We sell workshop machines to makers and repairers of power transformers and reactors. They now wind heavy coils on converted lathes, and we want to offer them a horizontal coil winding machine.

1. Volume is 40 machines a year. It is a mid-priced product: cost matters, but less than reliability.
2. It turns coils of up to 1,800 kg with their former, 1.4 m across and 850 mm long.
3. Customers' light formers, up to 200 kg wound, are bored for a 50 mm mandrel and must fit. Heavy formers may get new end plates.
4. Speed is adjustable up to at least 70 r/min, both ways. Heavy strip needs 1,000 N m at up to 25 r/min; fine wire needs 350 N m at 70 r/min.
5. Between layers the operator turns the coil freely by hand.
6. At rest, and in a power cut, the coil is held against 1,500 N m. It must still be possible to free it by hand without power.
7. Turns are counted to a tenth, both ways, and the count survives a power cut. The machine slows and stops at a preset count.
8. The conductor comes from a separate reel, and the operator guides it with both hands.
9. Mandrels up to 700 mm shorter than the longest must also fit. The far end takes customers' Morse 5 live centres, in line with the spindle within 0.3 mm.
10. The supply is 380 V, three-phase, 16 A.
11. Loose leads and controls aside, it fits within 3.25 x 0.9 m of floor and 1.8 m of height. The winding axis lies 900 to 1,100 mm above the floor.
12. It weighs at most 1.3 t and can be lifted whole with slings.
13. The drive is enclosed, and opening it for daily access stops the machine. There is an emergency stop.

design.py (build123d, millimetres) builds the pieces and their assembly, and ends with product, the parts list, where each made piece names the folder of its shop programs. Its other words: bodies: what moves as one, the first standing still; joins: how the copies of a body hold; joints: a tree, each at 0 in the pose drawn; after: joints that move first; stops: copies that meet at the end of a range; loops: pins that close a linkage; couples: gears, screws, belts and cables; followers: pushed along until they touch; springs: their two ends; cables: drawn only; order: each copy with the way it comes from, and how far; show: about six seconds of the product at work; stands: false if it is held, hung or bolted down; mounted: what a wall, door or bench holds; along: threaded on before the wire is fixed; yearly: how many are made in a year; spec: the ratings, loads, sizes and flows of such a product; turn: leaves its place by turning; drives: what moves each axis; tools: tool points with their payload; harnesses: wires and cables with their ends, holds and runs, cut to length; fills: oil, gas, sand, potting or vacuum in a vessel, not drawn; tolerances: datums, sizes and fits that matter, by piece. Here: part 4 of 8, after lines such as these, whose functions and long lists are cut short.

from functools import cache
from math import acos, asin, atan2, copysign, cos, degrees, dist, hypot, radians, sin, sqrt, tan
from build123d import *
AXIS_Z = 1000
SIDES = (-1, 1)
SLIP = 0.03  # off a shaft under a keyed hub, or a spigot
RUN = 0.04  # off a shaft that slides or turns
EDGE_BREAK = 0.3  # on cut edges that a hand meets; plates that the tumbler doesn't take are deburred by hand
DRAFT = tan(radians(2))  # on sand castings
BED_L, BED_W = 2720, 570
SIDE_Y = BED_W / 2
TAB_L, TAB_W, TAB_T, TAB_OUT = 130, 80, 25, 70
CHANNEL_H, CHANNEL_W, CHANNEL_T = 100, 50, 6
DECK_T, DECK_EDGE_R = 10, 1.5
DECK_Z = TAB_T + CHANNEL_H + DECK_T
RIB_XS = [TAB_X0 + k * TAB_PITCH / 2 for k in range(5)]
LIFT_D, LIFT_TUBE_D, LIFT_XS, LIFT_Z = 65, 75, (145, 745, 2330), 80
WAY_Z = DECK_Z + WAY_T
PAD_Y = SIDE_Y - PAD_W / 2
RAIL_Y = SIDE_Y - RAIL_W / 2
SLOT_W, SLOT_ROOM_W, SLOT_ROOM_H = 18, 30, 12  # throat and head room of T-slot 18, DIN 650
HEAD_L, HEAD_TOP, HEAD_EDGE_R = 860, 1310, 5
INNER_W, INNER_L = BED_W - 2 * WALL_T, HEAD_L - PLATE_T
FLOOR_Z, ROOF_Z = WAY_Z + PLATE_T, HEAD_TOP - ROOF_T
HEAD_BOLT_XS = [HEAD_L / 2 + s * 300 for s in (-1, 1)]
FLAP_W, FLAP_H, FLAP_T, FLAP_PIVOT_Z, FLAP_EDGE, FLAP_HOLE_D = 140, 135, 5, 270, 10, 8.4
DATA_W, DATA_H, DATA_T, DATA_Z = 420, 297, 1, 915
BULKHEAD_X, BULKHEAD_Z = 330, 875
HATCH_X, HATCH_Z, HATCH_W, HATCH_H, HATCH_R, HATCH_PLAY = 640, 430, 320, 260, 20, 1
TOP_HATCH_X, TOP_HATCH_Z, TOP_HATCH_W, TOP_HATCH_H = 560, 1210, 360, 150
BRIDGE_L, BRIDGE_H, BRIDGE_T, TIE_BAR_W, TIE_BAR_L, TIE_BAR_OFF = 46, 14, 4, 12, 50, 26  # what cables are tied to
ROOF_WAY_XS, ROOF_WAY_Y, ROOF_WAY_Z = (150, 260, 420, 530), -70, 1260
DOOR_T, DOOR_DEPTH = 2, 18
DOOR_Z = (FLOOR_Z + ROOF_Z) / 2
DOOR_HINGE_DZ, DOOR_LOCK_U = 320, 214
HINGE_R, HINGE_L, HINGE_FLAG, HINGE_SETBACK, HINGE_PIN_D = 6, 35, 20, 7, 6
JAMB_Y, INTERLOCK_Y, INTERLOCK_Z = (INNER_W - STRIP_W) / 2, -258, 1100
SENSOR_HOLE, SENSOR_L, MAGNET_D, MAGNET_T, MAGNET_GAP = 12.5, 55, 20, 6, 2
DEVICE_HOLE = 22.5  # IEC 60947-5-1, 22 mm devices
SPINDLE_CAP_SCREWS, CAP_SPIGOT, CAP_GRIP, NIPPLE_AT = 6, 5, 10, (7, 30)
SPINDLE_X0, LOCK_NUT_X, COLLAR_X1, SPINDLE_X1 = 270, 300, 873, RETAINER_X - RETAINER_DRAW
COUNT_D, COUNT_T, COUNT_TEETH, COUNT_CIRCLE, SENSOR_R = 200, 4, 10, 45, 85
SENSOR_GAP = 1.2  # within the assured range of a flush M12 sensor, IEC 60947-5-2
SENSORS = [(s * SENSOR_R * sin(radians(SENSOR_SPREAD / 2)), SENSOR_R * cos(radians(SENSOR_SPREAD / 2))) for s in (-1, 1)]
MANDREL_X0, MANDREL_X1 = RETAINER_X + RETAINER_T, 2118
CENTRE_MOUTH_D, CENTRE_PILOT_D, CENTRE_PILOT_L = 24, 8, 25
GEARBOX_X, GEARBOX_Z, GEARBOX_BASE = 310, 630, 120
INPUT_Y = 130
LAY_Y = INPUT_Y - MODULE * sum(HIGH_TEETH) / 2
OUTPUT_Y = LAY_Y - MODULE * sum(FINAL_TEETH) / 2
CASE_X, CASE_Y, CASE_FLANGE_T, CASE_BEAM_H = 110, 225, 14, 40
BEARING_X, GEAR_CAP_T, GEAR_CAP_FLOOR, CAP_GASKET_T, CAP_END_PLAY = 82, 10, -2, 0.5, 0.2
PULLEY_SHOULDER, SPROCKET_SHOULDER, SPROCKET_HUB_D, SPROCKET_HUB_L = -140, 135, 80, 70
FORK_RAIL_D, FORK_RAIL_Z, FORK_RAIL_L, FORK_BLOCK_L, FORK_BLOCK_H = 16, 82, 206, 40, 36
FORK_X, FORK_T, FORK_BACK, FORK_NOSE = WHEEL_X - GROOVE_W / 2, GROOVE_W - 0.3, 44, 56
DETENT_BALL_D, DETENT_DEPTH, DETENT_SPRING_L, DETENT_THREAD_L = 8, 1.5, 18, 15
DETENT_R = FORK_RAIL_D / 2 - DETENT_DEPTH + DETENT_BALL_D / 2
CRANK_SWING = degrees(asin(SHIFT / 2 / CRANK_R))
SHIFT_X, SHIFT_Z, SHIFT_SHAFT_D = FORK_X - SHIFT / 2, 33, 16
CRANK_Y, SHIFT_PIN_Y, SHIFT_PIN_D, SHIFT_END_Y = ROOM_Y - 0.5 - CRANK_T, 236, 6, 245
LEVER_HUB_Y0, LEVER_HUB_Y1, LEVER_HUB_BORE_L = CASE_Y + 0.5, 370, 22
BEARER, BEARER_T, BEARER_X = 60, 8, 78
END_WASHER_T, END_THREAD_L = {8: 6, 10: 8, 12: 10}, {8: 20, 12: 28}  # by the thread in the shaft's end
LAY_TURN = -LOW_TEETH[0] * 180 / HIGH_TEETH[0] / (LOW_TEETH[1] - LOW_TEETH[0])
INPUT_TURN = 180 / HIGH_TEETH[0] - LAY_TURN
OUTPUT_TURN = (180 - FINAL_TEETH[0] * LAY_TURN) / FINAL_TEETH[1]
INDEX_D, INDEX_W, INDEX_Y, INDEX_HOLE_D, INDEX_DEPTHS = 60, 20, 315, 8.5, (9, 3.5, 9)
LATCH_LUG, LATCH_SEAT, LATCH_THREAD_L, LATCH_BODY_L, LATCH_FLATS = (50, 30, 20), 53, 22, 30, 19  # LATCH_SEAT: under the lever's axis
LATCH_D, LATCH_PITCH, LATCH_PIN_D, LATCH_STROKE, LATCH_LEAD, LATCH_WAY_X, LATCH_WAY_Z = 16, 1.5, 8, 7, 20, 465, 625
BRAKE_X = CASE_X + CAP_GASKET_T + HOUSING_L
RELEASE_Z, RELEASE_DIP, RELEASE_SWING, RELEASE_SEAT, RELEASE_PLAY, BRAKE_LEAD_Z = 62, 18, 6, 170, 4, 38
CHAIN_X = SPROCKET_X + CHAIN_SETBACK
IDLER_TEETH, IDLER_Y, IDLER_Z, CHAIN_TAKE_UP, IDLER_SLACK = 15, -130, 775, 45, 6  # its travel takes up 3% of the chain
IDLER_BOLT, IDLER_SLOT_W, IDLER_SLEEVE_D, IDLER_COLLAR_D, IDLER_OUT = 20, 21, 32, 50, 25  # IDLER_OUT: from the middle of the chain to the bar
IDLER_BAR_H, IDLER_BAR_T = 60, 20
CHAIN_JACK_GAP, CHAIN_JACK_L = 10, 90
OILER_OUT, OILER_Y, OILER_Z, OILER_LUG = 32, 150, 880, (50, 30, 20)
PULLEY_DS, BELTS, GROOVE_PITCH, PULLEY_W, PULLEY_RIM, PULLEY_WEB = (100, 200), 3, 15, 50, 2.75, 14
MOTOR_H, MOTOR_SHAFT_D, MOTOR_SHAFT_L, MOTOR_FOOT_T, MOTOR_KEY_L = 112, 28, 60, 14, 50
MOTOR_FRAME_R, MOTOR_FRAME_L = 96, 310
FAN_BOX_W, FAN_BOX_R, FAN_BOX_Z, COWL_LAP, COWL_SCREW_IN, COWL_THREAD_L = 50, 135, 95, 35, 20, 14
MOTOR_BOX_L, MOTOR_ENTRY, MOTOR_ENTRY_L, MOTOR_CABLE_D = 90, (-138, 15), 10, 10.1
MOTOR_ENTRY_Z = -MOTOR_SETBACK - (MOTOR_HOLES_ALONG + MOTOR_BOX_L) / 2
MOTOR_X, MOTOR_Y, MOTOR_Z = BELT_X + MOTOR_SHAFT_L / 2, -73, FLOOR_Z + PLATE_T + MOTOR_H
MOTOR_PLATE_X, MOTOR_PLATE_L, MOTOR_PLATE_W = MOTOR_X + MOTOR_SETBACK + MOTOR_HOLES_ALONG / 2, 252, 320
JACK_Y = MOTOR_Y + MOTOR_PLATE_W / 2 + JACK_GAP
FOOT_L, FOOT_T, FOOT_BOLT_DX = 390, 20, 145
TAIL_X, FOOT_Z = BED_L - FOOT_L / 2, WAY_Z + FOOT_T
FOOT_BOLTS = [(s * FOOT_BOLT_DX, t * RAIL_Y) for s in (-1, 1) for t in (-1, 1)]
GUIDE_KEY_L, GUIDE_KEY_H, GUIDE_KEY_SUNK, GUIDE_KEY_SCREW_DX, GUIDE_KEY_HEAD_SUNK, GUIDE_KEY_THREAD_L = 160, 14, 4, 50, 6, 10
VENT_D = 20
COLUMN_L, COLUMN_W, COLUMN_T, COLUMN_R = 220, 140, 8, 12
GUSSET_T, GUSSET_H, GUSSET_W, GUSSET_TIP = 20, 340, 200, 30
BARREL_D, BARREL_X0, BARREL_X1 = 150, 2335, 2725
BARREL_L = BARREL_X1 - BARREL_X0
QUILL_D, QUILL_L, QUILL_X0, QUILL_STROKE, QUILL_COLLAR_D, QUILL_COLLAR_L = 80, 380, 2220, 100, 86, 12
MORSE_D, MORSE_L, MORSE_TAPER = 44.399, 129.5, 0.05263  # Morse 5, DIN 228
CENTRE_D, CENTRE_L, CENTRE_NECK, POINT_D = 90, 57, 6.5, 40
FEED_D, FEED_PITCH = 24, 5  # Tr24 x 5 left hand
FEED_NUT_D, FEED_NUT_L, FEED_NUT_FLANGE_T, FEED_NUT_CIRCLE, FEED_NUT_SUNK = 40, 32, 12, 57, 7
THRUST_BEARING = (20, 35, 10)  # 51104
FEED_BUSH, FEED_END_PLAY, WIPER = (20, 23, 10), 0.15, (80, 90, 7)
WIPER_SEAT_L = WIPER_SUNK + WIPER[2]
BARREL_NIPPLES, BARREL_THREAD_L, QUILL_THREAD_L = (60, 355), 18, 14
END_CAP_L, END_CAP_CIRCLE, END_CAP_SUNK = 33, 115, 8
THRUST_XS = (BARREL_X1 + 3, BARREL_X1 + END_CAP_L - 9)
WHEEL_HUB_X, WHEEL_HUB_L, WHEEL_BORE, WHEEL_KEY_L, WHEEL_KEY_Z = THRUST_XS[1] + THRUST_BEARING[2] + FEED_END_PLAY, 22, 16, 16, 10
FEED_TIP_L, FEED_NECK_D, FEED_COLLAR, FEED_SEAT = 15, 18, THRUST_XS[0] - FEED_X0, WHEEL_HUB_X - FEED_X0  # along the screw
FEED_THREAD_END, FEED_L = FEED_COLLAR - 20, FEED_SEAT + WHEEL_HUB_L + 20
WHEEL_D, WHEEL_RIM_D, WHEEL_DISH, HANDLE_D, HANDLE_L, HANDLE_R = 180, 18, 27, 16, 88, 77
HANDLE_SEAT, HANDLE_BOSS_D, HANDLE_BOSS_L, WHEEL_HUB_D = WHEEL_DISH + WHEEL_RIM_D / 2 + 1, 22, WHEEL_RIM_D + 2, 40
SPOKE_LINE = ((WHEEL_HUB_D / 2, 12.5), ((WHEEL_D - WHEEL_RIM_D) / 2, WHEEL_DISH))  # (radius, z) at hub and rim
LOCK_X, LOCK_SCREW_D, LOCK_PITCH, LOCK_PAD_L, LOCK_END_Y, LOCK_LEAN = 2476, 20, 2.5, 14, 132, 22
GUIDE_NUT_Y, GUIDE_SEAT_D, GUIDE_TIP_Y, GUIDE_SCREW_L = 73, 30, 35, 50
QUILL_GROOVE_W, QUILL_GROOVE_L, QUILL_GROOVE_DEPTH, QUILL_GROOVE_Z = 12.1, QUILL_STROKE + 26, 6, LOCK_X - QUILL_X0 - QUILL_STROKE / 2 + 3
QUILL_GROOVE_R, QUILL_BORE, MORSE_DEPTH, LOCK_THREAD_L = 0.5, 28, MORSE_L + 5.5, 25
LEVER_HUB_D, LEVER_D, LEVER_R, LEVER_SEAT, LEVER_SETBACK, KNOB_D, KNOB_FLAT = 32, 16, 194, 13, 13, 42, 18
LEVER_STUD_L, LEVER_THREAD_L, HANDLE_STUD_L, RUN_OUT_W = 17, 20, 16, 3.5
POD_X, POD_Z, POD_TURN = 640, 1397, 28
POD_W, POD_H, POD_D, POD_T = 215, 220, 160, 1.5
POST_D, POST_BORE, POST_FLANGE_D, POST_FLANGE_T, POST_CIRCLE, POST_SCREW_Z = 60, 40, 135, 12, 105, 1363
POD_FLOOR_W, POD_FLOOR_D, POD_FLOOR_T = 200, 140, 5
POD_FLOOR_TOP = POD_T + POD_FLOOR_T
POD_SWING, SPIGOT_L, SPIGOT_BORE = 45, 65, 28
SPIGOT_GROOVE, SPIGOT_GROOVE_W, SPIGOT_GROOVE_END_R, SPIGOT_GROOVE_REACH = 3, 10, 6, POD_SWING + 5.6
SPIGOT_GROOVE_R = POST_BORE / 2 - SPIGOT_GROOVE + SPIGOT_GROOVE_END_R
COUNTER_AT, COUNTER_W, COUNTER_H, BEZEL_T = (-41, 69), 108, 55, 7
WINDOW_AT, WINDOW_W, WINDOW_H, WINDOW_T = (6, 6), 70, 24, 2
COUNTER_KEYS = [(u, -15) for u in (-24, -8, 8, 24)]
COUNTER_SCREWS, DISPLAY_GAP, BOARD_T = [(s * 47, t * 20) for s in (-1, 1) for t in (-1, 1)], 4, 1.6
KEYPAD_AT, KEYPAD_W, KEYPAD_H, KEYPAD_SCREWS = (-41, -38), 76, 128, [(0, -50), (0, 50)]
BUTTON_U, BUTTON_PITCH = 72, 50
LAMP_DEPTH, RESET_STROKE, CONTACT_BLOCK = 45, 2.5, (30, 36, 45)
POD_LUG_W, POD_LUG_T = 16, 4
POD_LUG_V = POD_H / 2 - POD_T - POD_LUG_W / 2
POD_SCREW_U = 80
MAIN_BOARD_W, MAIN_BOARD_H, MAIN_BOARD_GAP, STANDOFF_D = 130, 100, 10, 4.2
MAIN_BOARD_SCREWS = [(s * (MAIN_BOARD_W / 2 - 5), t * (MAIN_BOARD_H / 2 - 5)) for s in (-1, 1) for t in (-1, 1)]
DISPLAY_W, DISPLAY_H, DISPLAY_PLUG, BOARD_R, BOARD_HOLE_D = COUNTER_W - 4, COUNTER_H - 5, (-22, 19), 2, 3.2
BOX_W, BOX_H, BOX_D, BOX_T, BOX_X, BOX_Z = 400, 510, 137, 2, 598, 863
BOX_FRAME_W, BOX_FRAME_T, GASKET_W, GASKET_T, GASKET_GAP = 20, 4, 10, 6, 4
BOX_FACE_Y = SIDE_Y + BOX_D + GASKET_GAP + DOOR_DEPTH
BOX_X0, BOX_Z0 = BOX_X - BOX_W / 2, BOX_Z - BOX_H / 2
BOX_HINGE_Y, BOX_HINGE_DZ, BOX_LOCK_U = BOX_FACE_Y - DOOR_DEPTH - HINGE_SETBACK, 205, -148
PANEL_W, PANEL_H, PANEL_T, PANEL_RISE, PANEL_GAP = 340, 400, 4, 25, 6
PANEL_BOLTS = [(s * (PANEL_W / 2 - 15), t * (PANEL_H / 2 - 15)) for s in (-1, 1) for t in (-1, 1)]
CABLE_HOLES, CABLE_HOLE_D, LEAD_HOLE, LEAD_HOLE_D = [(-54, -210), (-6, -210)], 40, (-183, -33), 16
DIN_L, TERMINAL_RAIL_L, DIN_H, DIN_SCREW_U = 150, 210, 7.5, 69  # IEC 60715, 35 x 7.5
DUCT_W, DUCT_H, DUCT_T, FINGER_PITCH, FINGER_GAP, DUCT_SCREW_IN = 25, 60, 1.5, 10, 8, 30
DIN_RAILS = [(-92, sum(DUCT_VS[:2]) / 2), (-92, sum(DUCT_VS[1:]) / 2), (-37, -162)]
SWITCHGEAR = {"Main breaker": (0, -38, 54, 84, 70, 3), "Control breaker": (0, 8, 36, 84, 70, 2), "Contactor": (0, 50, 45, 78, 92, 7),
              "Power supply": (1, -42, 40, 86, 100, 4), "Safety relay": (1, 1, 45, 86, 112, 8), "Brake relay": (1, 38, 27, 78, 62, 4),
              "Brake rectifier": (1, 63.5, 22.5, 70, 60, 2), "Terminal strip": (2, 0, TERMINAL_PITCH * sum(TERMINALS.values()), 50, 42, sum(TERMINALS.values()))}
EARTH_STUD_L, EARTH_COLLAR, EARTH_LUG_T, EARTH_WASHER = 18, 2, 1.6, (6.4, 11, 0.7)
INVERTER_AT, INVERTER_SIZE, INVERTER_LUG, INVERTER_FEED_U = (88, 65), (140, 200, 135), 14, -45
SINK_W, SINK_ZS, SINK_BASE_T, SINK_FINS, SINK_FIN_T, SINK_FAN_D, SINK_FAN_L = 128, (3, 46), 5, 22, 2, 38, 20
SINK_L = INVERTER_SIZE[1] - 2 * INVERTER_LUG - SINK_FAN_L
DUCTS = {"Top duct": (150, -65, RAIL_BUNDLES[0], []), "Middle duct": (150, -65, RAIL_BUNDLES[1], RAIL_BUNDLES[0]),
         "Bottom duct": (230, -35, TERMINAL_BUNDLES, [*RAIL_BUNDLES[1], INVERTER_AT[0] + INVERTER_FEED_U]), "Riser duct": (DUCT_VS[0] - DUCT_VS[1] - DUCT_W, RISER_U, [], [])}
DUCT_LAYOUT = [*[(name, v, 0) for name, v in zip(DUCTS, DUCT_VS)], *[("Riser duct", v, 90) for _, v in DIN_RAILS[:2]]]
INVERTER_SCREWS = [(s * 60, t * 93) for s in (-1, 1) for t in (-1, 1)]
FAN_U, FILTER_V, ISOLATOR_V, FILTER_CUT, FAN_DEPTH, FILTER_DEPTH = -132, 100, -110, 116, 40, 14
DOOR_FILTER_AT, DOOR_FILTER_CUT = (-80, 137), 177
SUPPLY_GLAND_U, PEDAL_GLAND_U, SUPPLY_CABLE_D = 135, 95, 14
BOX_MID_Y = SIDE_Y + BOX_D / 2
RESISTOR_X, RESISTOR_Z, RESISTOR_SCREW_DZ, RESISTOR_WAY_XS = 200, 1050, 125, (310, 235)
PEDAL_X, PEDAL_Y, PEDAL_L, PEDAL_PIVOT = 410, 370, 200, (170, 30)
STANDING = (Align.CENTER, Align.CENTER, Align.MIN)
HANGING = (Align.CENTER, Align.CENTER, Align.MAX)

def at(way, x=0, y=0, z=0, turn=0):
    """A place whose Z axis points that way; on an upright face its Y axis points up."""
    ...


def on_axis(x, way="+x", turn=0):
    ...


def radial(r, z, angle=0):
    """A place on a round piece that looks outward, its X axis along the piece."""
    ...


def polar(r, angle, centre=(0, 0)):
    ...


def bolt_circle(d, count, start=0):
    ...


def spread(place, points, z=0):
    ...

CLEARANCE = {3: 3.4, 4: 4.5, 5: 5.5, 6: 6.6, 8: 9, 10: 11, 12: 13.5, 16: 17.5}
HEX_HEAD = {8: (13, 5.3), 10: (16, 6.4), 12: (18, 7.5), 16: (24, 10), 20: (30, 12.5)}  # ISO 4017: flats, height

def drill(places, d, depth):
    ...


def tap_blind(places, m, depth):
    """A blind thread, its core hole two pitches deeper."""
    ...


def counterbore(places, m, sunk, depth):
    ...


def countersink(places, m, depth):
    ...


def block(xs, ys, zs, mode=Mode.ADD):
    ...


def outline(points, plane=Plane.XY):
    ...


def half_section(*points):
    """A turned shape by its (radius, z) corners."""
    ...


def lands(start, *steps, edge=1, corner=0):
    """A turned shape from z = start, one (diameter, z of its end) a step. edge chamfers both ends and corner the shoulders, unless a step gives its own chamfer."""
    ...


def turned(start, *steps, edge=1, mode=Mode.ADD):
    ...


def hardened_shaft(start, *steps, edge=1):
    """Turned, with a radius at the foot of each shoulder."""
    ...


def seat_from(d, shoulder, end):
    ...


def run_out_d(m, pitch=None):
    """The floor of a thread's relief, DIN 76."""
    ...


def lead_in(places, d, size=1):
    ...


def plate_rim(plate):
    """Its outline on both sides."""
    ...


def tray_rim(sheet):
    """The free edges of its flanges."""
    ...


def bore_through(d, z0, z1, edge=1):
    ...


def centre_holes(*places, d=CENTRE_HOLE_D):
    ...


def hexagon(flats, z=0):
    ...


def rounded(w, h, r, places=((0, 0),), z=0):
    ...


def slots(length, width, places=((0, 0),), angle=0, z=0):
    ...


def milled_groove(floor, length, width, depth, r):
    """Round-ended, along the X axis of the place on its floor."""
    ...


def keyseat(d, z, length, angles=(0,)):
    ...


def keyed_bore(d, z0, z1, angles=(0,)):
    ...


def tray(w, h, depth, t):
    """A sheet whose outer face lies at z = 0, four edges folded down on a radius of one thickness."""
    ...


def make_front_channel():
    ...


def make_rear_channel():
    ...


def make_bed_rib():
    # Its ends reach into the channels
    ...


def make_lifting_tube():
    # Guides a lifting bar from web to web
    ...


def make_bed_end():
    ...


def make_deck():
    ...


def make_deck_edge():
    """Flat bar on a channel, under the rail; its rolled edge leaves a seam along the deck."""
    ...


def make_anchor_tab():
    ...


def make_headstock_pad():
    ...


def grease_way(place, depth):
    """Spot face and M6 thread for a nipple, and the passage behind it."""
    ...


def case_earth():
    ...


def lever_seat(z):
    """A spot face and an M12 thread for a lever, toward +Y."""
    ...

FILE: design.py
# Tailstock

def tailstock_foot_blank():
    keys = [(0, s * RAIL_Y) for s in (-1, 1)]
    with BuildPart() as foot:
        extrude(rounded(FOOT_L, BED_W, 2), FOOT_T)
        drill(spread(Pos(), FOOT_BOLTS, FOOT_T), CLEARANCE[16], FOOT_T)
        Hole(VENT_D / 2)  # vents the column
        extrude(slots(GUIDE_KEY_L, SLOT_W, keys), GUIDE_KEY_SUNK, mode=Mode.SUBTRACT)
        tap_blind([at("-z", s * GUIDE_KEY_SCREW_DX, y, GUIDE_KEY_SUNK) for s in (-1, 1) for _, y in keys], 6, GUIDE_KEY_THREAD_L)
    return foot.part


def make_tailstock_foot():
    with BuildPart() as foot:
        add(tailstock_foot_blank())
        chamfer(plate_rim(foot), EDGE_BREAK)
    return foot.part


@cache
def make_guide_key():
    # Runs in the rail's slot
    with BuildPart() as key:
        extrude(slots(GUIDE_KEY_L - 0.2, SLOT_W - 2 * RUN), GUIDE_KEY_H)
        counterbore([(s * GUIDE_KEY_SCREW_DX, 0, GUIDE_KEY_H) for s in SIDES], 6, GUIDE_KEY_HEAD_SUNK, GUIDE_KEY_H)
    return key.part


def make_column():
    height = AXIS_Z - FOOT_Z
    with BuildPart() as column:
        with BuildSketch():
            RectangleRounded(COLUMN_L, COLUMN_W, COLUMN_R)
            RectangleRounded(COLUMN_L - 2 * COLUMN_T, COLUMN_W - 2 * COLUMN_T, COLUMN_R - COLUMN_T, mode=Mode.SUBTRACT)
        extrude(amount=height - 30)
        drill([at("+x", COLUMN_L / 2, 0, height)], BARREL_D, COLUMN_L)  # saddle for the barrel
    return column.part


def gusset_blank():
    with BuildPart() as gusset:
        extrude(outline([(0, 0), (GUSSET_W, 0), (GUSSET_W, GUSSET_TIP), (GUSSET_TIP, GUSSET_H), (0, GUSSET_H)]), GUSSET_T)
    return gusset.part


@cache
def make_gusset():
    with BuildPart() as gusset:
        add(gusset_blank())
        free = [edge for edge in plate_rim(gusset) if min(edge.center().X, edge.center().Y) > EDGE_BREAK]
        chamfer(free, EDGE_BREAK)
    return gusset.part


def make_barrel():
    lock, guide = (radial(BARREL_D / 2, LOCK_X - BARREL_X0, a) for a in (180, 0))
    with BuildPart() as barrel:
        turned(0, (BARREL_D, BARREL_L), edge=1.5)
        drill([at("-z")], WIPER[1], WIPER_SEAT_L)
        lead_in([at("-z")], WIPER[1], 0.5)
        bore_through(QUILL_D, WIPER_SEAT_L, BARREL_L)
        drill([lock], LOCK_SCREW_D - LOCK_PITCH, BARREL_D / 2)
        drill([lock], LOCK_SCREW_D, LOCK_THREAD_L)
        drill([guide], 16, BARREL_D / 2)  # M16 for the guide screw
        drill([guide], GUIDE_SEAT_D, BARREL_D / 2 - GUIDE_NUT_Y)
        for z in BARREL_NIPPLES:  # for quill and feed screw
            grease_way(radial(BARREL_D / 2, z), BARREL_D / 2)
        tap_blind(spread(Pos(), bolt_circle(END_CAP_CIRCLE, 4, 45), BARREL_L), 8, BARREL_THREAD_L)
    return barrel.part


def morse_r(depth):
    return (MORSE_D - MORSE_TAPER * depth) / 2


def make_quill():
    with BuildPart() as quill:
        hardened_shaft(0, (QUILL_COLLAR_D, QUILL_COLLAR_L), *seat_from(QUILL_D - RUN, QUILL_COLLAR_L, QUILL_L), edge=1.5)
        revolve(half_section((0, 0), (morse_r(0), 0), (morse_r(MORSE_DEPTH), MORSE_DEPTH), (0, MORSE_DEPTH)), mode=Mode.SUBTRACT)  # Morse 5 socket
        drill([(0, 0, QUILL_L)], QUILL_BORE, QUILL_L - MORSE_DEPTH)
        drill([(0, 0, QUILL_L)], FEED_NUT_D, FEED_NUT_L + 1)
        lead_in([(0, 0, QUILL_L)], FEED_NUT_D)
        tap_blind(spread(Pos(), bolt_circle(FEED_NUT_CIRCLE, 3, 60), QUILL_L), 6, QUILL_THREAD_L)
        # For the guide screw
        milled_groove(radial(QUILL_D / 2 - QUILL_GROOVE_DEPTH, QUILL_GROOVE_Z), QUILL_GROOVE_L, QUILL_GROOVE_W, QUILL_GROOVE_DEPTH, QUILL_GROOVE_R)
    return quill.part


def make_feed_nut():
    with BuildPart() as nut:
        turned(-FEED_NUT_L, (FEED_NUT_D - SLIP, 0), (QUILL_D - 6, FEED_NUT_FLANGE_T))
        Hole(FEED_D / 2)
        counterbore(spread(Pos(), bolt_circle(FEED_NUT_CIRCLE, 3, 60), FEED_NUT_FLANGE_T), 6, FEED_NUT_SUNK, FEED_NUT_FLANGE_T)
    return nut.part


def make_feed_screw():
    stud = FEED_SEAT + WHEEL_HUB_L - 2
    with BuildPart() as screw:
        turned(0, (FEED_NECK_D, FEED_TIP_L), (FEED_D, FEED_THREAD_END, 2.5), (FEED_NECK_D, FEED_COLLAR - 8), (32, FEED_COLLAR), (THRUST_BEARING[0] - RUN, FEED_SEAT),
               (WHEEL_BORE - SLIP, stud), (run_out_d(12), stud + RUN_OUT_W), (12, FEED_L), edge=1.2)
        keyseat(WHEEL_BORE, FEED_SEAT + WHEEL_KEY_Z, WHEEL_KEY_L)
        centre_holes(at("-z"))
    return screw.part


def make_end_cap():
    _, outside, width = THRUST_BEARING
    with BuildPart() as cap:
        turned(-CAP_SPIGOT, (QUILL_D - RUN, 0), (BARREL_D, 20), (BARREL_D - 8, END_CAP_L), edge=1.5)
        drill([at("-z", z=-CAP_SPIGOT)], outside + 0.5, CAP_SPIGOT + THRUST_XS[0] + width - BARREL_X1)
        drill([(0, 0, END_CAP_L)], outside + 0.5, BARREL_X1 + END_CAP_L - THRUST_XS[1])
        bore_through(FEED_BUSH[1], THRUST_XS[0] + width - BARREL_X1, THRUST_XS[1] - BARREL_X1, 0.5)
        counterbore(spread(Pos(), bolt_circle(END_CAP_CIRCLE, 4, 45), END_CAP_L), 8, END_CAP_SUNK, END_CAP_L)
    return cap.part


def cast_boss(d, z0, parting, z1):
    with BuildPart() as boss:
        revolve(half_section((0, z0), *[(d / 2 - DRAFT * abs(z - parting), z) for z in (z0, parting, z1)], (0, z1)))
    return boss.part

def handwheel_casting(stock=0):
    """Three dished spokes; the handle stands on the one along +X."""
    hub, rim = (Vector(r, 0, z) for r, z in SPOKE_LINE)
    root = hub - 0.1 * (rim - hub)
    with BuildPart() as wheel:
        add(cast_boss(WHEEL_HUB_D, -stock, hub.Z, WHEEL_HUB_L + stock))
        with BuildSketch(Plane.YZ):
            with Locations(SPOKE_LINE[1]):
                RectangleRounded(WHEEL_RIM_D, WHEEL_RIM_D, 8)
        revolve()
        with BuildSketch(*[Plane(Rot(0, 0, a) * Plane(root, (0, 1, 0), rim - root).location) for a in (0, 120, 240)]):
            SlotOverall(16, 11)
        extrude(amount=(rim - root).length)
        fillet(wheel.edges().filter_by(lambda e: e.geom_type in (GeomType.ELLIPSE, GeomType.BSPLINE) and hypot(e.center().X, e.center().Y) < WHEEL_HUB_D), 2)
        with Locations((HANDLE_R, 0)):
            add(cast_boss(HANDLE_BOSS_D, HANDLE_SEAT - HANDLE_BOSS_L, WHEEL_DISH - 2, HANDLE_SEAT + stock))
    return wheel.part


def make_handwheel():
    with BuildPart() as wheel:
        add(handwheel_casting())
        drill([(HANDLE_R, 0, HANDLE_SEAT)], 8, HANDLE_BOSS_L)
        keyed_bore(WHEEL_BORE, 0, WHEEL_HUB_L)
    return wheel.part


def make_wheel_handle():
    with BuildPart() as handle:
        revolve(lands(-HANDLE_STUD_L, (8, -RUN_OUT_W, 0.9), (run_out_d(8), 0), (HANDLE_D, HANDLE_L), edge=0))
        fillet(handle.edges().sort_by(Axis.Z)[-1], 3)
    return handle.part


def make_lock_screw():
    """z counts from the quill's axis."""
    with BuildPart() as screw:
        revolve(lands(QUILL_D / 2 + LOCK_PAD_L, (LOCK_SCREW_D, BARREL_D / 2 - 2), (16, BARREL_D / 2 + 2), (LEVER_HUB_D, LOCK_END_Y), edge=2))
        lever_seat(LOCK_END_Y - LEVER_SETBACK)
    return screw.part


def make_lock_pad():
    # Bronze, between the lock screw and the quill
    with BuildPart() as pad:
        revolve(lands(0, (LOCK_SCREW_D - LOCK_PITCH - 0.2, LOCK_PAD_L), edge=0.5))
    return pad.part


def make_centre_body():
    """Live centre; the gauge line of its Morse 5 shank lies at z = 0."""
    front = -CENTRE_NECK - CENTRE_L
    with BuildPart() as body:
        revolve(lands(front, (CENTRE_D, -CENTRE_NECK), edge=3))
        revolve(half_section((0, -CENTRE_NECK), (morse_r(-CENTRE_NECK), -CENTRE_NECK), (morse_r(MORSE_L), MORSE_L), (0, MORSE_L)))
        with Locations(*[(0, 0, front + k * CENTRE_L / 4) for k in (1, 2, 3)]):
            Torus(CENTRE_D / 2, 2, mode=Mode.SUBTRACT)
        drill([at("-z", z=front)], POINT_D + 2 * RUN, CENTRE_L - 12)
    return body.part


def make_centre_point():
    tip = MANDREL_X1 - CENTRE_MOUTH_D / 2 / tan(radians(30)) - QUILL_X0
    end = -CENTRE_NECK - 12 - RUN
    with BuildPart() as point:
        revolve(half_section((0, tip), (POINT_D / 2, tip + POINT_D / 2 / tan(radians(30))), (POINT_D / 2, end), (0, end)))
    return point.part


# Control pod

def make_post_flange():
    with BuildPart() as flange:
        turned(0, (POST_FLANGE_D, POST_FLANGE_T))
        bore_through(POST_BORE, 0, POST_FLANGE_T)
        countersink(spread(Pos(), bolt_circle(POST_CIRCLE, 4, 45), POST_FLANGE_T), 8, POST_FLANGE_T)
    return flange.part


def make_post():
    foot = HEAD_TOP + POST_FLANGE_T
    with BuildPart() as post:
        turned(0, (POST_D, POD_Z - foot), edge=0.5)
        bore_through(POST_BORE, 0, POD_Z - foot)
        drill([radial(POST_D / 2, POST_SCREW_Z - foot, 90)], 8, POST_D / 2)
    return post.part


def make_pod_spigot():
    # The lock screw's groove limits the swivel
    with BuildPart() as spigot:
        turned(-SPIGOT_L, (POST_BORE - 0.1, POD_FLOOR_TOP), (POST_BORE + 8, POD_FLOOR_TOP + 4))
        bore_through(SPIGOT_BORE, -SPIGOT_L, POD_FLOOR_TOP + 4, 1.5)
        with BuildSketch(Plane.XY.offset(POST_SCREW_Z - POD_Z)):
            with BuildLine(mode=Mode.PRIVATE) as arc:
                CenterArc((0, 0), SPIGOT_GROOVE_R, 90 - SPIGOT_GROOVE_REACH, 2 * SPIGOT_GROOVE_REACH)
            SlotArc(arc.edge(), 2 * SPIGOT_GROOVE_END_R)
        extrude(amount=SPIGOT_GROOVE_W / 2, both=True, mode=Mode.SUBTRACT)
    return spigot.part


def make_pod_shell():
    with BuildPart() as shell:
        tray(POD_W, POD_H, POD_D - POD_T, POD_T)
        extrude(rounded(COUNTER_W - 24, COUNTER_H - 11, 2, [COUNTER_AT]), -POD_T, mode=Mode.SUBTRACT)
        drill(spread(Pos(*COUNTER_AT), COUNTER_SCREWS), CLEARANCE[3], POD_T)
        extrude(rounded(30, 30, 2, [KEYPAD_AT]), -POD_T, mode=Mode.SUBTRACT)
        drill(spread(Pos(*KEYPAD_AT), KEYPAD_SCREWS), CLEARANCE[4], POD_T)
        drill([(BUTTON_U, k * BUTTON_PITCH) for k in (-1, 0, 1)], DEVICE_HOLE, POD_T)
        drill([at("-y", 0, -POD_H / 2, -POD_D / 2)], POST_BORE + 0.2, POD_T)
    return shell.part


def make_pod_floor():
    # Leads a push on the pod from its walls into the spigot
    with BuildPart() as floor:
        extrude(rounded(POD_FLOOR_W, POD_FLOOR_D, 5), POD_FLOOR_T)
        Hole(POST_BORE / 2 + 0.2)
    return floor.part


@cache
def make_pod_lug():
    with BuildPart() as lug:
        Box(2 * POD_SCREW_U + 30, POD_LUG_W, POD_LUG_T, align=STANDING)
        drill([(s * POD_SCREW_U, 0, POD_LUG_T) for s in (-1, 1)], 4, POD_LUG_T)
    return lug.part


def pod_back_blank():
    # Carries the counter's main board
    with BuildPart() as back:
        extrude(rounded(POD_W, POD_H, 2), POD_T)
        drill([(s * POD_SCREW_U, t * POD_LUG_V, POD_T) for s in (-1, 1) for t in (-1, 1)], CLEARANCE[4], POD_T)
        drill(spread(Pos(), MAIN_BOARD_SCREWS, POD_T), STANDOFF_D, POD_T)
    return back.part


def make_pod_back():
    with BuildPart() as back:
        add(pod_back_blank())
        chamfer(plate_rim(back), EDGE_BREAK)
    return back.part


def make_counter_bezel():
    with BuildPart() as bezel:
        extrude(rounded(COUNTER_W, COUNTER_H, 2), BEZEL_T)
        chamfer(bezel.edges().group_by(Axis.Z)[-1], 1)
        extrude(rounded(WINDOW_W - 4, WINDOW_H - 4, 1, [WINDOW_AT]), BEZEL_T, mode=Mode.SUBTRACT)
        extrude(rounded(WINDOW_W + 0.4, WINDOW_H + 0.4, 1, [WINDOW_AT], BEZEL_T), -WINDOW_T, mode=Mode.SUBTRACT)
        drill(spread(Pos(), COUNTER_KEYS, BEZEL_T), 4.2, BEZEL_T)
        drill(spread(at("-z"), COUNTER_SCREWS), 4, 5)  # for threaded inserts
    return bezel.part


def make_counter_window():
    with BuildPart() as window:
        extrude(rounded(WINDOW_W, WINDOW_H, 1), WINDOW_T)
    return window.part


def board(w, h, screws):
    with BuildPart() as card:
        extrude(rounded(w, h, BOARD_R), BOARD_T)
        drill(spread(Pos(), screws, BOARD_T), BOARD_HOLE_D, BOARD_T)
    return card.part


def make_display_board():
    # Six digits and four keys
    return board(DISPLAY_W, DISPLAY_H, COUNTER_SCREWS)


def make_counter_board():
    # Sensor inputs, controller, memory and preset relays
    return board(MAIN_BOARD_W, MAIN_BOARD_H, MAIN_BOARD_SCREWS)


@cache
def make_counter_key():
    with BuildPart() as key:
        Box(6, 6, 3.6, align=STANDING)
        Cylinder(1.75, 14, align=STANDING)
    return key.part


def make_keypad():
    thick = 14
    with BuildPart() as pad:
        extrude(rounded(KEYPAD_W, KEYPAD_H, 3), thick)
        chamfer(pad.edges().group_by(Axis.Z)[-1], 1.5)
        extrude(rounded(KEYPAD_W - 14, KEYPAD_H - 20, 2, z=thick), -2, mode=Mode.SUBTRACT)
        drill(spread(at("-z"), KEYPAD_SCREWS), 4, 8)
    return pad.part


def make_keypad_face():
    """The keypad's fascia with nine keys, under its display."""
    with BuildPart() as face:
        extrude(rounded(KEYPAD_W - 14, KEYPAD_H - 20, 2, z=12), 2)
        extrude(rounded(50, 20, 1, [(0, 29)], 14), -1, mode=Mode.SUBTRACT)
        extrude(rounded(12, 11, 2, [(19 * i, -8 - 17 * k) for i in (-1, 0, 1) for k in range(3)], 14), 1.5)
    return face.part


def make_keypad_display():
    with BuildPart() as display:
        extrude(rounded(50, 20, 1, [(0, 29)], 13), 1)
    return display.part


@cache
def make_device_bezel(d, height):
    """The fixed part of a 22 mm device; the panel's face lies at z = 0."""
    with BuildPart() as bezel:
        revolve(lands(-20, (22, 0), (d, height)))
        drill([(0, 0, height)], 16, height + 15)
    return bezel.part


def make_signal_lamp():
    """A lit push button: it shows that the preset is reached, and resets the stop circuit."""
    with BuildPart() as lamp:
        add(make_device_bezel(38, 8))
        revolve(lands(-LAMP_DEPTH, (20, -18)))
        drill([radial(10, 6 - LAMP_DEPTH, a) for a in (0, 180)], 6, 3)
    return lamp.part


def make_lamp_lens():
    with BuildPart() as lens:
        revolve(lands(0, (16 - RUN, 8 + RESET_STROKE), (22, 15), edge=0))
        fillet(lens.edges().sort_by(Axis.Z)[-1], 4)
    return lens.part


@cache
def make_switch_knob(d):
    with BuildPart() as knob:
        revolve(lands(-15, (16 - RUN, 8.1), (d - 6, 11), edge=0))
        extrude(slots(d - 4, 7, angle=90, z=11), 14)
    return knob.part


def make_stop_mushroom():
    with BuildPart() as button:
        revolve(lands(-10, (16 - RUN, 13), (26, 20), (40, 32), edge=0))
        fillet(button.edges().sort_by(Axis.Z)[-1], 8)
    return button.part


@cache
def make_contact_block(w, h, depth):
    """Screws onto a 22 mm device from behind the panel."""
    with BuildPart() as contacts:
        Cylinder(15, 10, align=HANGING)
        extrude(rounded(w, h, 3, z=-10), 10 - depth)
        drill([(0, 0, 0)], 22, 20)
    return contacts.part


# Electrical box

def electrical_box_blank():
    """Its back lies at z = 0."""
    with BuildPart() as box:
        tray(BOX_W, BOX_H, BOX_D, BOX_T)
        drill(spread(Pos(0, PANEL_RISE), PANEL_BOLTS), CLEARANCE[8], BOX_T)
        drill(CABLE_HOLES, CABLE_HOLE_D, BOX_T)
        drill([LEAD_HOLE], LEAD_HOLE_D, BOX_T)
        bottom, side = at("-y", 0, -BOX_H / 2, -BOX_D / 2), at("-x", -BOX_W / 2, 0, -BOX_D / 2)
        drill([bottom * Pos(SUPPLY_GLAND_U, 0)], 25.5, BOX_T)
        drill([bottom * Pos(PEDAL_GLAND_U, 0)], 16.5, BOX_T)
        drill([side * Pos(-ISOLATOR_V, 0)], DEVICE_HOLE, BOX_T)
        with Locations(bottom * Pos(FAN_U, 0), side * Pos(-FILTER_V, 0)):
            Box(FILTER_CUT, FILTER_CUT, BOX_T, align=HANGING, mode=Mode.SUBTRACT)
    return box.part


def make_electrical_box():
    with BuildPart() as box:
        add(electrical_box_blank())
        chamfer(tray_rim(box), EDGE_BREAK)
    return box.part


def frame(w, h, width, t):
    with BuildPart() as ring:
        Box(w, h, t, align=STANDING)
        extrude(rounded(w - 2 * width, h - 2 * width, 5), t, mode=Mode.SUBTRACT)
    return ring.part


@cache
def make_box_frame():
    """One in the box and one in its door: the gasket lies between them."""
    return frame(BOX_W - 2 * BOX_T, BOX_H - 2 * BOX_T, BOX_FRAME_W - BOX_T, BOX_FRAME_T)


def make_box_gasket():
    return frame(BOX_W - BOX_FRAME_W + GASKET_W, BOX_H - BOX_FRAME_W + GASKET_W, GASKET_W, GASKET_T)


def box_door_blank():
    with BuildPart() as door:
        tray(BOX_W, BOX_H, DOOR_DEPTH, DOOR_T)
        drill([(BOX_LOCK_U, 0)], DEVICE_HOLE, DOOR_T)
        with Locations(DOOR_FILTER_AT):
            Box(DOOR_FILTER_CUT, DOOR_FILTER_CUT, DOOR_T, align=HANGING, mode=Mode.SUBTRACT)
    return door.part


def make_box_door():
    with BuildPart() as door:
        add(box_door_blank())
        chamfer(tray_rim(door), EDGE_BREAK)
    return door.part


def din_screws():
    return [(u + s * DIN_SCREW_U, v) for u, v in DIN_RAILS for s in (-1, 1)]


def duct_screws():
    return [polar(s * (DUCTS[name][0] / 2 - DUCT_SCREW_IN), angle, (DUCTS[name][1], v)) for name, v, angle in DUCT_LAYOUT for s in SIDES]


def make_mounting_plate():
    with BuildPart() as plate:
        extrude(rounded(PANEL_W, PANEL_H, 4), -PANEL_T)
        drill(PANEL_BOLTS, CLEARANCE[8], PANEL_T)
        drill([*din_screws(), *duct_screws(), *spread(Pos(*INVERTER_AT), INVERTER_SCREWS)], 4, PANEL_T)
    return plate.part


@cache
def make_din_rail(length):
    side = [(13.5, 0), (13.5, DIN_H - 1), (17.5, DIN_H - 1), (17.5, DIN_H), (12.5, DIN_H), (12.5, 1)]
    with BuildPart() as rail:
        extrude(outline([*side, *[(-v, z) for v, z in side[::-1]]], Plane.YZ), length / 2, both=True)
        drill([(s * DIN_SCREW_U, 0, 1) for s in (-1, 1)], CLEARANCE[4], 1)
    return rail.part


@cache
def make_duct(name):
    """Slotted walls, with a bead along the top for the lid."""
    length, middle, below, above = DUCTS[name]
    fingers = [(k + 0.5) * FINGER_PITCH - length / 2 for k in range(length // FINGER_PITCH)]
    broken = [(x, s * DUCT_W / 2, 8) for s, bundles in zip(SIDES, (below, above)) for x in fingers if any(abs(middle + x - u) < FINGER_GAP for u in bundles)]
    w, neck = DUCT_W / 2, DUCT_H - 6
    side = [(w, 0), (w, neck), (w - 2, neck + 1), (w - 2, DUCT_H - 2), (w - 1.4, DUCT_H - 2), (w - 2, DUCT_H), (w - 3.5, DUCT_H), (w - 3.5, neck), (w - DUCT_T, neck - 1),
            (w - DUCT_T, DUCT_T)]
    with BuildPart() as duct:
        extrude(outline([*side, *[(-v, z) for v, z in side[::-1]]], Plane.YZ), length / 2, both=True)
        with Locations((0, 0, 8)), GridLocations(FINGER_PITCH, 1, len(fingers) - 1, 1):
            Box(FINGER_PITCH / 2, DUCT_W, DUCT_H, align=STANDING, mode=Mode.SUBTRACT)
        for finger in broken:
            with Locations(finger):
                Box(FINGER_PITCH, DUCT_W / 2, DUCT_H, align=STANDING, mode=Mode.SUBTRACT)
        drill([(s * (length / 2 - DUCT_SCREW_IN), 0, DUCT_T) for s in SIDES], CLEARANCE[4], DUCT_T)
    return duct.part


@cache
def make_duct_lid(name):
    length, w = DUCTS[name][0], DUCT_W / 2
    side = [(w, DUCT_T), (w, -4), (w - 1.3, -4), (w - 1.9, -2.05), (w - 1.3, -2.05), (w - 1.3, 0)]
    with BuildPart() as lid:
        extrude(outline([*side, *[(-v, z) for v, z in side[::-1]]], Plane.YZ), length / 2, both=True)
    return lid.part


@cache
def make_earth_stud():
    with BuildPart() as stud:
        revolve(lands(0, (14, EARTH_COLLAR, 0), (6, EARTH_STUD_L), edge=0.6))
    return stud.part


@cache
def make_rail_device(name):
    """Switchgear that snaps onto the rail, whose lips lie under z = 0."""
    _, _, w, h, depth, poles = SWITCHGEAR[name]
    with BuildPart() as device:
        block((-w / 2, w / 2), (-h / 2, h / 2), (-4, 0.7 * depth))
        block((-w / 2, w / 2), (-h / 4, h / 4), (0, depth))
        block((-w / 2, w / 2), (-17.55, 17.55), (-1.05, 0), Mode.SUBTRACT)
        block((-w / 2, w / 2), (-17, 17), (-4, 0), Mode.SUBTRACT)
        drill([((k + 0.5) * w / poles - w / 2, s * 0.38 * h, 0.7 * depth) for k in range(poles) for s in (-1, 1)], 4, 4)
    return device.part


def make_inverter():
    """Three small fans draw air up through the duct at its back."""
    w, h, depth = INVERTER_SIZE
    with BuildPart() as inverter:
        extrude(rounded(w, h, 3), 3)
        extrude(rounded(w, h - 2 * INVERTER_LUG, 4), depth)
        block((-SINK_W / 2, SINK_W / 2), (-h / 2, (SINK_L - SINK_FAN_L) / 2), SINK_ZS, Mode.SUBTRACT)
        with BuildSketch(Plane(at("+y", 0, h / 2 - INVERTER_LUG, sum(SINK_ZS) / 2))):
            with GridLocations(SINK_W / 3, 1, 3, 1):
                Circle(SINK_FAN_D / 2)
                Circle(SINK_FAN_D / 4, mode=Mode.SUBTRACT)
                with PolarLocations(SINK_FAN_D / 3, 4):
                    Rectangle(SINK_FAN_D / 2, 2, mode=Mode.SUBTRACT)
        extrude(amount=-SINK_FAN_L, mode=Mode.SUBTRACT)
        extrude(rounded(60, 80, 3, [(0, 30)], depth), -3, mode=Mode.SUBTRACT)
        drill(spread(Pos(), INVERTER_SCREWS, 3), CLEARANCE[4], 3)
    return inverter.part


def make_inverter_heat_sink():
    """It fills the upright air duct behind the power stage."""
    with BuildPart() as sink:
        with Locations((0, -SINK_FAN_L / 2, SINK_ZS[1])):
            Box(SINK_W, SINK_L, SINK_BASE_T, align=HANGING)
            with GridLocations((SINK_W - SINK_FIN_T) / (SINK_FINS - 1), 1, SINK_FINS, 1):
                Box(SINK_FIN_T, SINK_L, SINK_ZS[1] - SINK_ZS[0] - 1, align=HANGING)
    return sink.part


def make_braking_resistor():
    with BuildPart() as resistor:
        extrude(rounded(40, 2 * RESISTOR_SCREW_DZ + 16, 3), 2)
        Box(60, 2 * RESISTOR_SCREW_DZ - 24, 30, align=STANDING)
        drill([(0, s * RESISTOR_SCREW_DZ, 2) for s in (-1, 1)], CLEARANCE[5], 2)
    return resistor.part


@cache
def make_air_filter(cut, depth):
    """Louvred filter, with or without its fan, that snaps into a square cut-out."""
    pitch = 11
    rows = (cut - 20) // (2 * pitch)
    with BuildPart() as unit:
        extrude(rounded(cut + 14, cut + 14, 4), 6)
        Box(cut - 0.4, cut - 0.4, depth, align=HANGING)
        block((-cut / 2 - 0.5, cut / 2 + 0.5), (-10, 10), (-BOX_T - 3, -BOX_T))
        extrude(slots(cut - 12, 8, [(0, pitch * k) for k in range(-rows, rows + 1)], z=6), -6 - depth, mode=Mode.SUBTRACT)
    return unit.part


@cache
def make_gland(m, flats, cable_d):
    with BuildPart() as gland:
        revolve(lands(-9, (m, 0), (flats - 2, 26), edge=1.5))
        extrude(hexagon(flats), 4)
        extrude(hexagon(flats, 9), 11)
        Hole(cable_d / 2)
    return gland.part


@cache
def make_grommet(d, grip):
    lip_d = d + (4 if d > LEAD_HOLE_D else 3)
    with BuildPart() as grommet:
        revolve(lands(-2, (lip_d, 0), (d, grip), (lip_d, grip + 2), edge=0.5))
        Hole(0.4 * d - 1)
    return grommet.part


def make_foot_switch():
    """Base, hood and contact chamber; the toe goes in at x = 0."""
    with BuildPart() as case:
        block((0, PEDAL_L), (-65, 65), (0, 110))
        fillet(case.edges().filter_by(Axis.X).group_by(Axis.Z)[-1], 20)
        with BuildSketch(Plane.YZ):
            with Locations((0, 57)):
                RectangleRounded(124, 100, 17)
        extrude(amount=PEDAL_L - 18, mode=Mode.SUBTRACT)
        with Locations(at("+y", PEDAL_PIVOT[0], 0, PEDAL_PIVOT[1])):
            Cylinder(4 - RUN, 126)
    return case.part


def make_pedal():
    with BuildPart() as pedal:
        Cylinder(9, 84)
        block((-150, 0), (3, 9), (-42, 42))
        Hole(4)
    return pedal.part


# Places of the modules

GEARBOX = Pos(GEARBOX_X, 0, GEARBOX_Z)
INPUT, LAY, OUTPUT = (GEARBOX * at("+x", y=y, turn=turn) for y, turn in ((INPUT_Y, INPUT_TURN), (LAY_Y, LAY_TURN), (OUTPUT_Y, OUTPUT_TURN)))
SHIFTER = GEARBOX * at("+y", SHIFT_X, 0, SHIFT_Z)
CRANK = SHIFTER * Pos(0, 0, CRANK_Y) * Rot(0, 0, CRANK_SWING)
LEVER_HUB = SHIFTER * Rot(0, 0, -90)  # the lever points away from the isolator: level in the high range, down in the low
GEAR_LEVER = LEVER_HUB * radial(0, LEVER_HUB_Y1 - LEVER_SETBACK, 90)
LATCH = GEARBOX * at("-z", SHIFT_X, INDEX_Y, SHIFT_Z - LATCH_SEAT)
LATCH_WAY = GEARBOX * at("-y", SHIFT_X, SIDE_Y, SHIFT_Z - LATCH_SEAT - LATCH_LEAD)
BRAKE = GEARBOX * at("+x", BRAKE_X, LAY_Y)
RELEASE = BRAKE * at("+z", z=RELEASE_Z, turn=-RELEASE_DIP)
RELEASE_LEVER = RELEASE * at("+x", RELEASE_SEAT - LEVER_SEAT)
CASE_EARTH = GEARBOX * case_earth()
IDLER = at("+x", CHAIN_X, IDLER_Y, IDLER_Z)
IDLER_BACK = IDLER * Pos(0, 0, IDLER_OUT + IDLER_BAR_T)
DETENT = GEARBOX * at("-y", FORK_X, INPUT_Y, FORK_RAIL_Z)
DETENT_SEAT = DETENT_R + sqrt((DETENT_BALL_D / 2) ** 2 - 2.75 ** 2)
MOTOR = at("-x", MOTOR_X, MOTOR_Y, MOTOR_Z)
MOTOR_TAIL = MOTOR * at("-z", z=-MOTOR_FRAME_L)
MOTOR_EYE = radial(MOTOR_FRAME_R - 1, -MOTOR_FRAME_L / 2, 90)
# The outer faces of the washers that hold pulleys and sprocket on their shafts
MOTOR_END = MOTOR * at("+z", z=MOTOR_SHAFT_L + 1 + END_WASHER_T[10])
INPUT_END = INPUT * at("-z", z=PULLEY_SHOULDER - PULLEY_W - END_WASHER_T[8])
OUTPUT_END = OUTPUT * at("+z", z=SPROCKET_SHOULDER + SPROCKET_HUB_L + END_WASHER_T[12])
MOTOR_GLAND = MOTOR * at("-z", *MOTOR_ENTRY, MOTOR_ENTRY_Z)
FAN_GLAND = MOTOR_TAIL * radial(FAN_BOX_R, FAN_BOX_Z, 180)
MOTOR_PLATE = Pos(MOTOR_PLATE_X, MOTOR_Y, FLOOR_Z)
UNDER_BEARERS = GEARBOX * at("-z", z=-GEARBOX_BASE - BEARER_T)
BEARERS = [GEARBOX * at("+z", s * BEARER_X, 0, -GEARBOX_BASE, 90 - 90 * s) for s in SIDES]
CHAIN_JACK = IDLER_BACK * at("-x", -HEX_HEAD[IDLER_BOLT][0] / 2)  # on a flat of the idler's nut
JACK_BLOCKS = [at("+y", MOTOR_PLATE_X, JACK_Y, FLOOR_Z), CHAIN_JACK * Pos(0, 0, CHAIN_JACK_GAP)]
OILER = Pos(BULKHEAD_X - OILER_OUT, OILER_Y, OILER_Z)
HATCH, TOP_HATCH = at("+y", HATCH_X, SIDE_Y, HATCH_Z), at("+y", TOP_HATCH_X, SIDE_Y, TOP_HATCH_Z)
TAILSTOCK = Pos(TAIL_X, 0, WAY_Z)
HANDWHEEL = on_axis(WHEEL_HUB_X, turn=90)
QUILL_LOCK = at("-y", LOCK_X, 0, AXIS_Z, 180 + LOCK_LEAN)
LOCK_LEVER = QUILL_LOCK * radial(0, LOCK_END_Y - LEVER_SETBACK, 90)
FLAPS = [at(way, x, s * SIDE_Y, FLAP_PIVOT_Z) for way, s in (("-y", -1), ("+y", 1)) for x in HEAD_BOLT_XS]
DATA_PLATE = at("-y", HEAD_L / 2, -SIDE_Y, DATA_Z)
POD_FACE = Pos(POD_X, 0, POD_Z) * Rot(0, 0, POD_TURN) * at("-y", 0, -POD_D / 2, POD_H / 2)
COUNTER, KEYPAD = POD_FACE * Pos(*COUNTER_AT), POD_FACE * Pos(*KEYPAD_AT)
LAMP, SELECTOR, STOP_BUTTON = (POD_FACE * Pos(BUTTON_U, k * BUTTON_PITCH) for k in (1, 0, -1))
DRIVE_DOOR, BOX_DOOR = at("-x", -DOOR_DEPTH, 0, DOOR_Z), at("+y", BOX_X, BOX_FACE_Y, BOX_Z)
DOOR_HINGES = [Pos(HINGE_SETBACK, SIDE_Y + HINGE_R, DOOR_Z + s * DOOR_HINGE_DZ) for s in SIDES]
BOX_HINGES = [at("+z", BOX_X0 - HINGE_R, BOX_HINGE_Y, BOX_Z + s * BOX_HINGE_DZ, 90) for s in SIDES]
LOCKS = [DRIVE_DOOR * Pos(DOOR_LOCK_U, 0), BOX_DOOR * Pos(BOX_LOCK_U, 0) * Rot(0, 0, 180)]
INTERLOCK = at("-x", DOOR_T + MAGNET_T + MAGNET_GAP - DOOR_DEPTH, INTERLOCK_Y, INTERLOCK_Z)
COUNT_SENSORS = spread(on_axis(SPINDLE_X0), SENSORS, -COUNT_T - SENSOR_GAP)
BOX = at("-y", BOX_X, SIDE_Y, BOX_Z)
PANEL = at("+y", BOX_X, SIDE_Y + BOX_T + PANEL_GAP + PANEL_T, BOX_Z + PANEL_RISE)
DEVICES = {name: PANEL * Pos(*DIN_RAILS[rail], DIN_H) * Pos(u, 0) for name, (rail, u, *_) in SWITCHGEAR.items()}
DUCT_PLACES = [PANEL * at("+z", DUCTS[name][1], v, 0, angle) for name, v, angle in DUCT_LAYOUT]
INVERTER = PANEL * Pos(*INVERTER_AT)
RESISTOR = at("-y", RESISTOR_X, INNER_W / 2, RESISTOR_Z)
ISOLATOR = at("-x", BOX_X0, BOX_MID_Y, BOX_Z + ISOLATOR_V)
SUPPLY_GLAND, PEDAL_GLAND, BOX_FAN = (at("-z", BOX_X + u, BOX_MID_Y, BOX_Z0) for u in (SUPPLY_GLAND_U, PEDAL_GLAND_U, FAN_U))
PEDAL = at("-y", PEDAL_X + PEDAL_PIVOT[0], PEDAL_Y, PEDAL_PIVOT[1])
# Under the roof for sensors and interlock, on the rear wall for resistor and latch
BRIDGES = [*[at("+y", x, ROOF_WAY_Y, ROOF_Z, 180) for x in ROOF_WAY_XS], *[at("-z", x, INNER_W / 2, BOX_Z + LEAD_HOLE[1]) for x in RESISTOR_WAY_XS],
           at("-z", LATCH_WAY_X, INNER_W / 2, LATCH_WAY_Z)]
TIE_BARS = {"Tie bar": at("+x", POD_X - TIE_BAR_OFF, 0, ROOF_Z, 180), "Pod tie bar": POD_FACE * Pos(-TIE_BAR_OFF, POD_FLOOR_TOP - POD_H / 2, -POD_D / 2) * Rot(0, 90, 0)}
# On the headstock, on the box for the door's strap, on the box door, in the pod, and on the box for its own wire
EARTH_STUDS = [at("-y", 500, INNER_W / 2, 580), at("+x", BOX_X0 + BOX_T, 375, 680), at("-y", BOX_X0 + 60, BOX_FACE_Y - DOOR_T, 810),
               POD_FACE * at("+y", 60, POD_FLOOR_TOP - POD_H / 2, -110), at("+x", BOX_X0 + BOX_T, 335, 680)]


def up(z):
    return Pos(0, 0, z)


def both_ends(shaft, inner, width):
    return [shaft * up(-inner - width), shaft * up(inner)]

def case_face(side, y):
    return GEARBOX * at("+x" if side > 0 else "-x", side * (CASE_X + CAP_GASKET_T), y)


if __name__ == "__main__":
    assembly = Compound(children=[
        *[at("+z", x, s * SIDE_Y, 0, 90 - 90 * s) * make_anchor_tab() for s in SIDES for x in RIB_XS[::2]],  # Anchor tab
        Pos(DECK_T, -SIDE_Y, TAB_T) * make_front_channel(),  # Front channel-1
        Pos(DECK_T, SIDE_Y, TAB_T) * make_rear_channel(),  # Rear channel-1
        *[at("+x", x - DECK_T / 2, 0, TAB_T + CHANNEL_H / 2) * make_bed_rib() for x in RIB_XS],  # Bed rib
        *[at("+y", x, CHANNEL_T - SIDE_Y, LIFT_Z) * make_lifting_tube() for x in LIFT_XS],  # Lifting tube
        *[at("+x", x, 0, TAB_T + CHANNEL_H / 2) * make_bed_end() for x in (0, BED_L - DECK_T)],  # Bed end
        up(DECK_Z - DECK_T) * make_deck(),  # Deck-1
        *[Pos(0, s * RAIL_Y, DECK_Z - DECK_T) * make_deck_edge() for s in SIDES],  # Deck edge
        *[Pos(0, s * PAD_Y, DECK_Z) * make_headstock_pad() for s in SIDES],  # Headstock pad
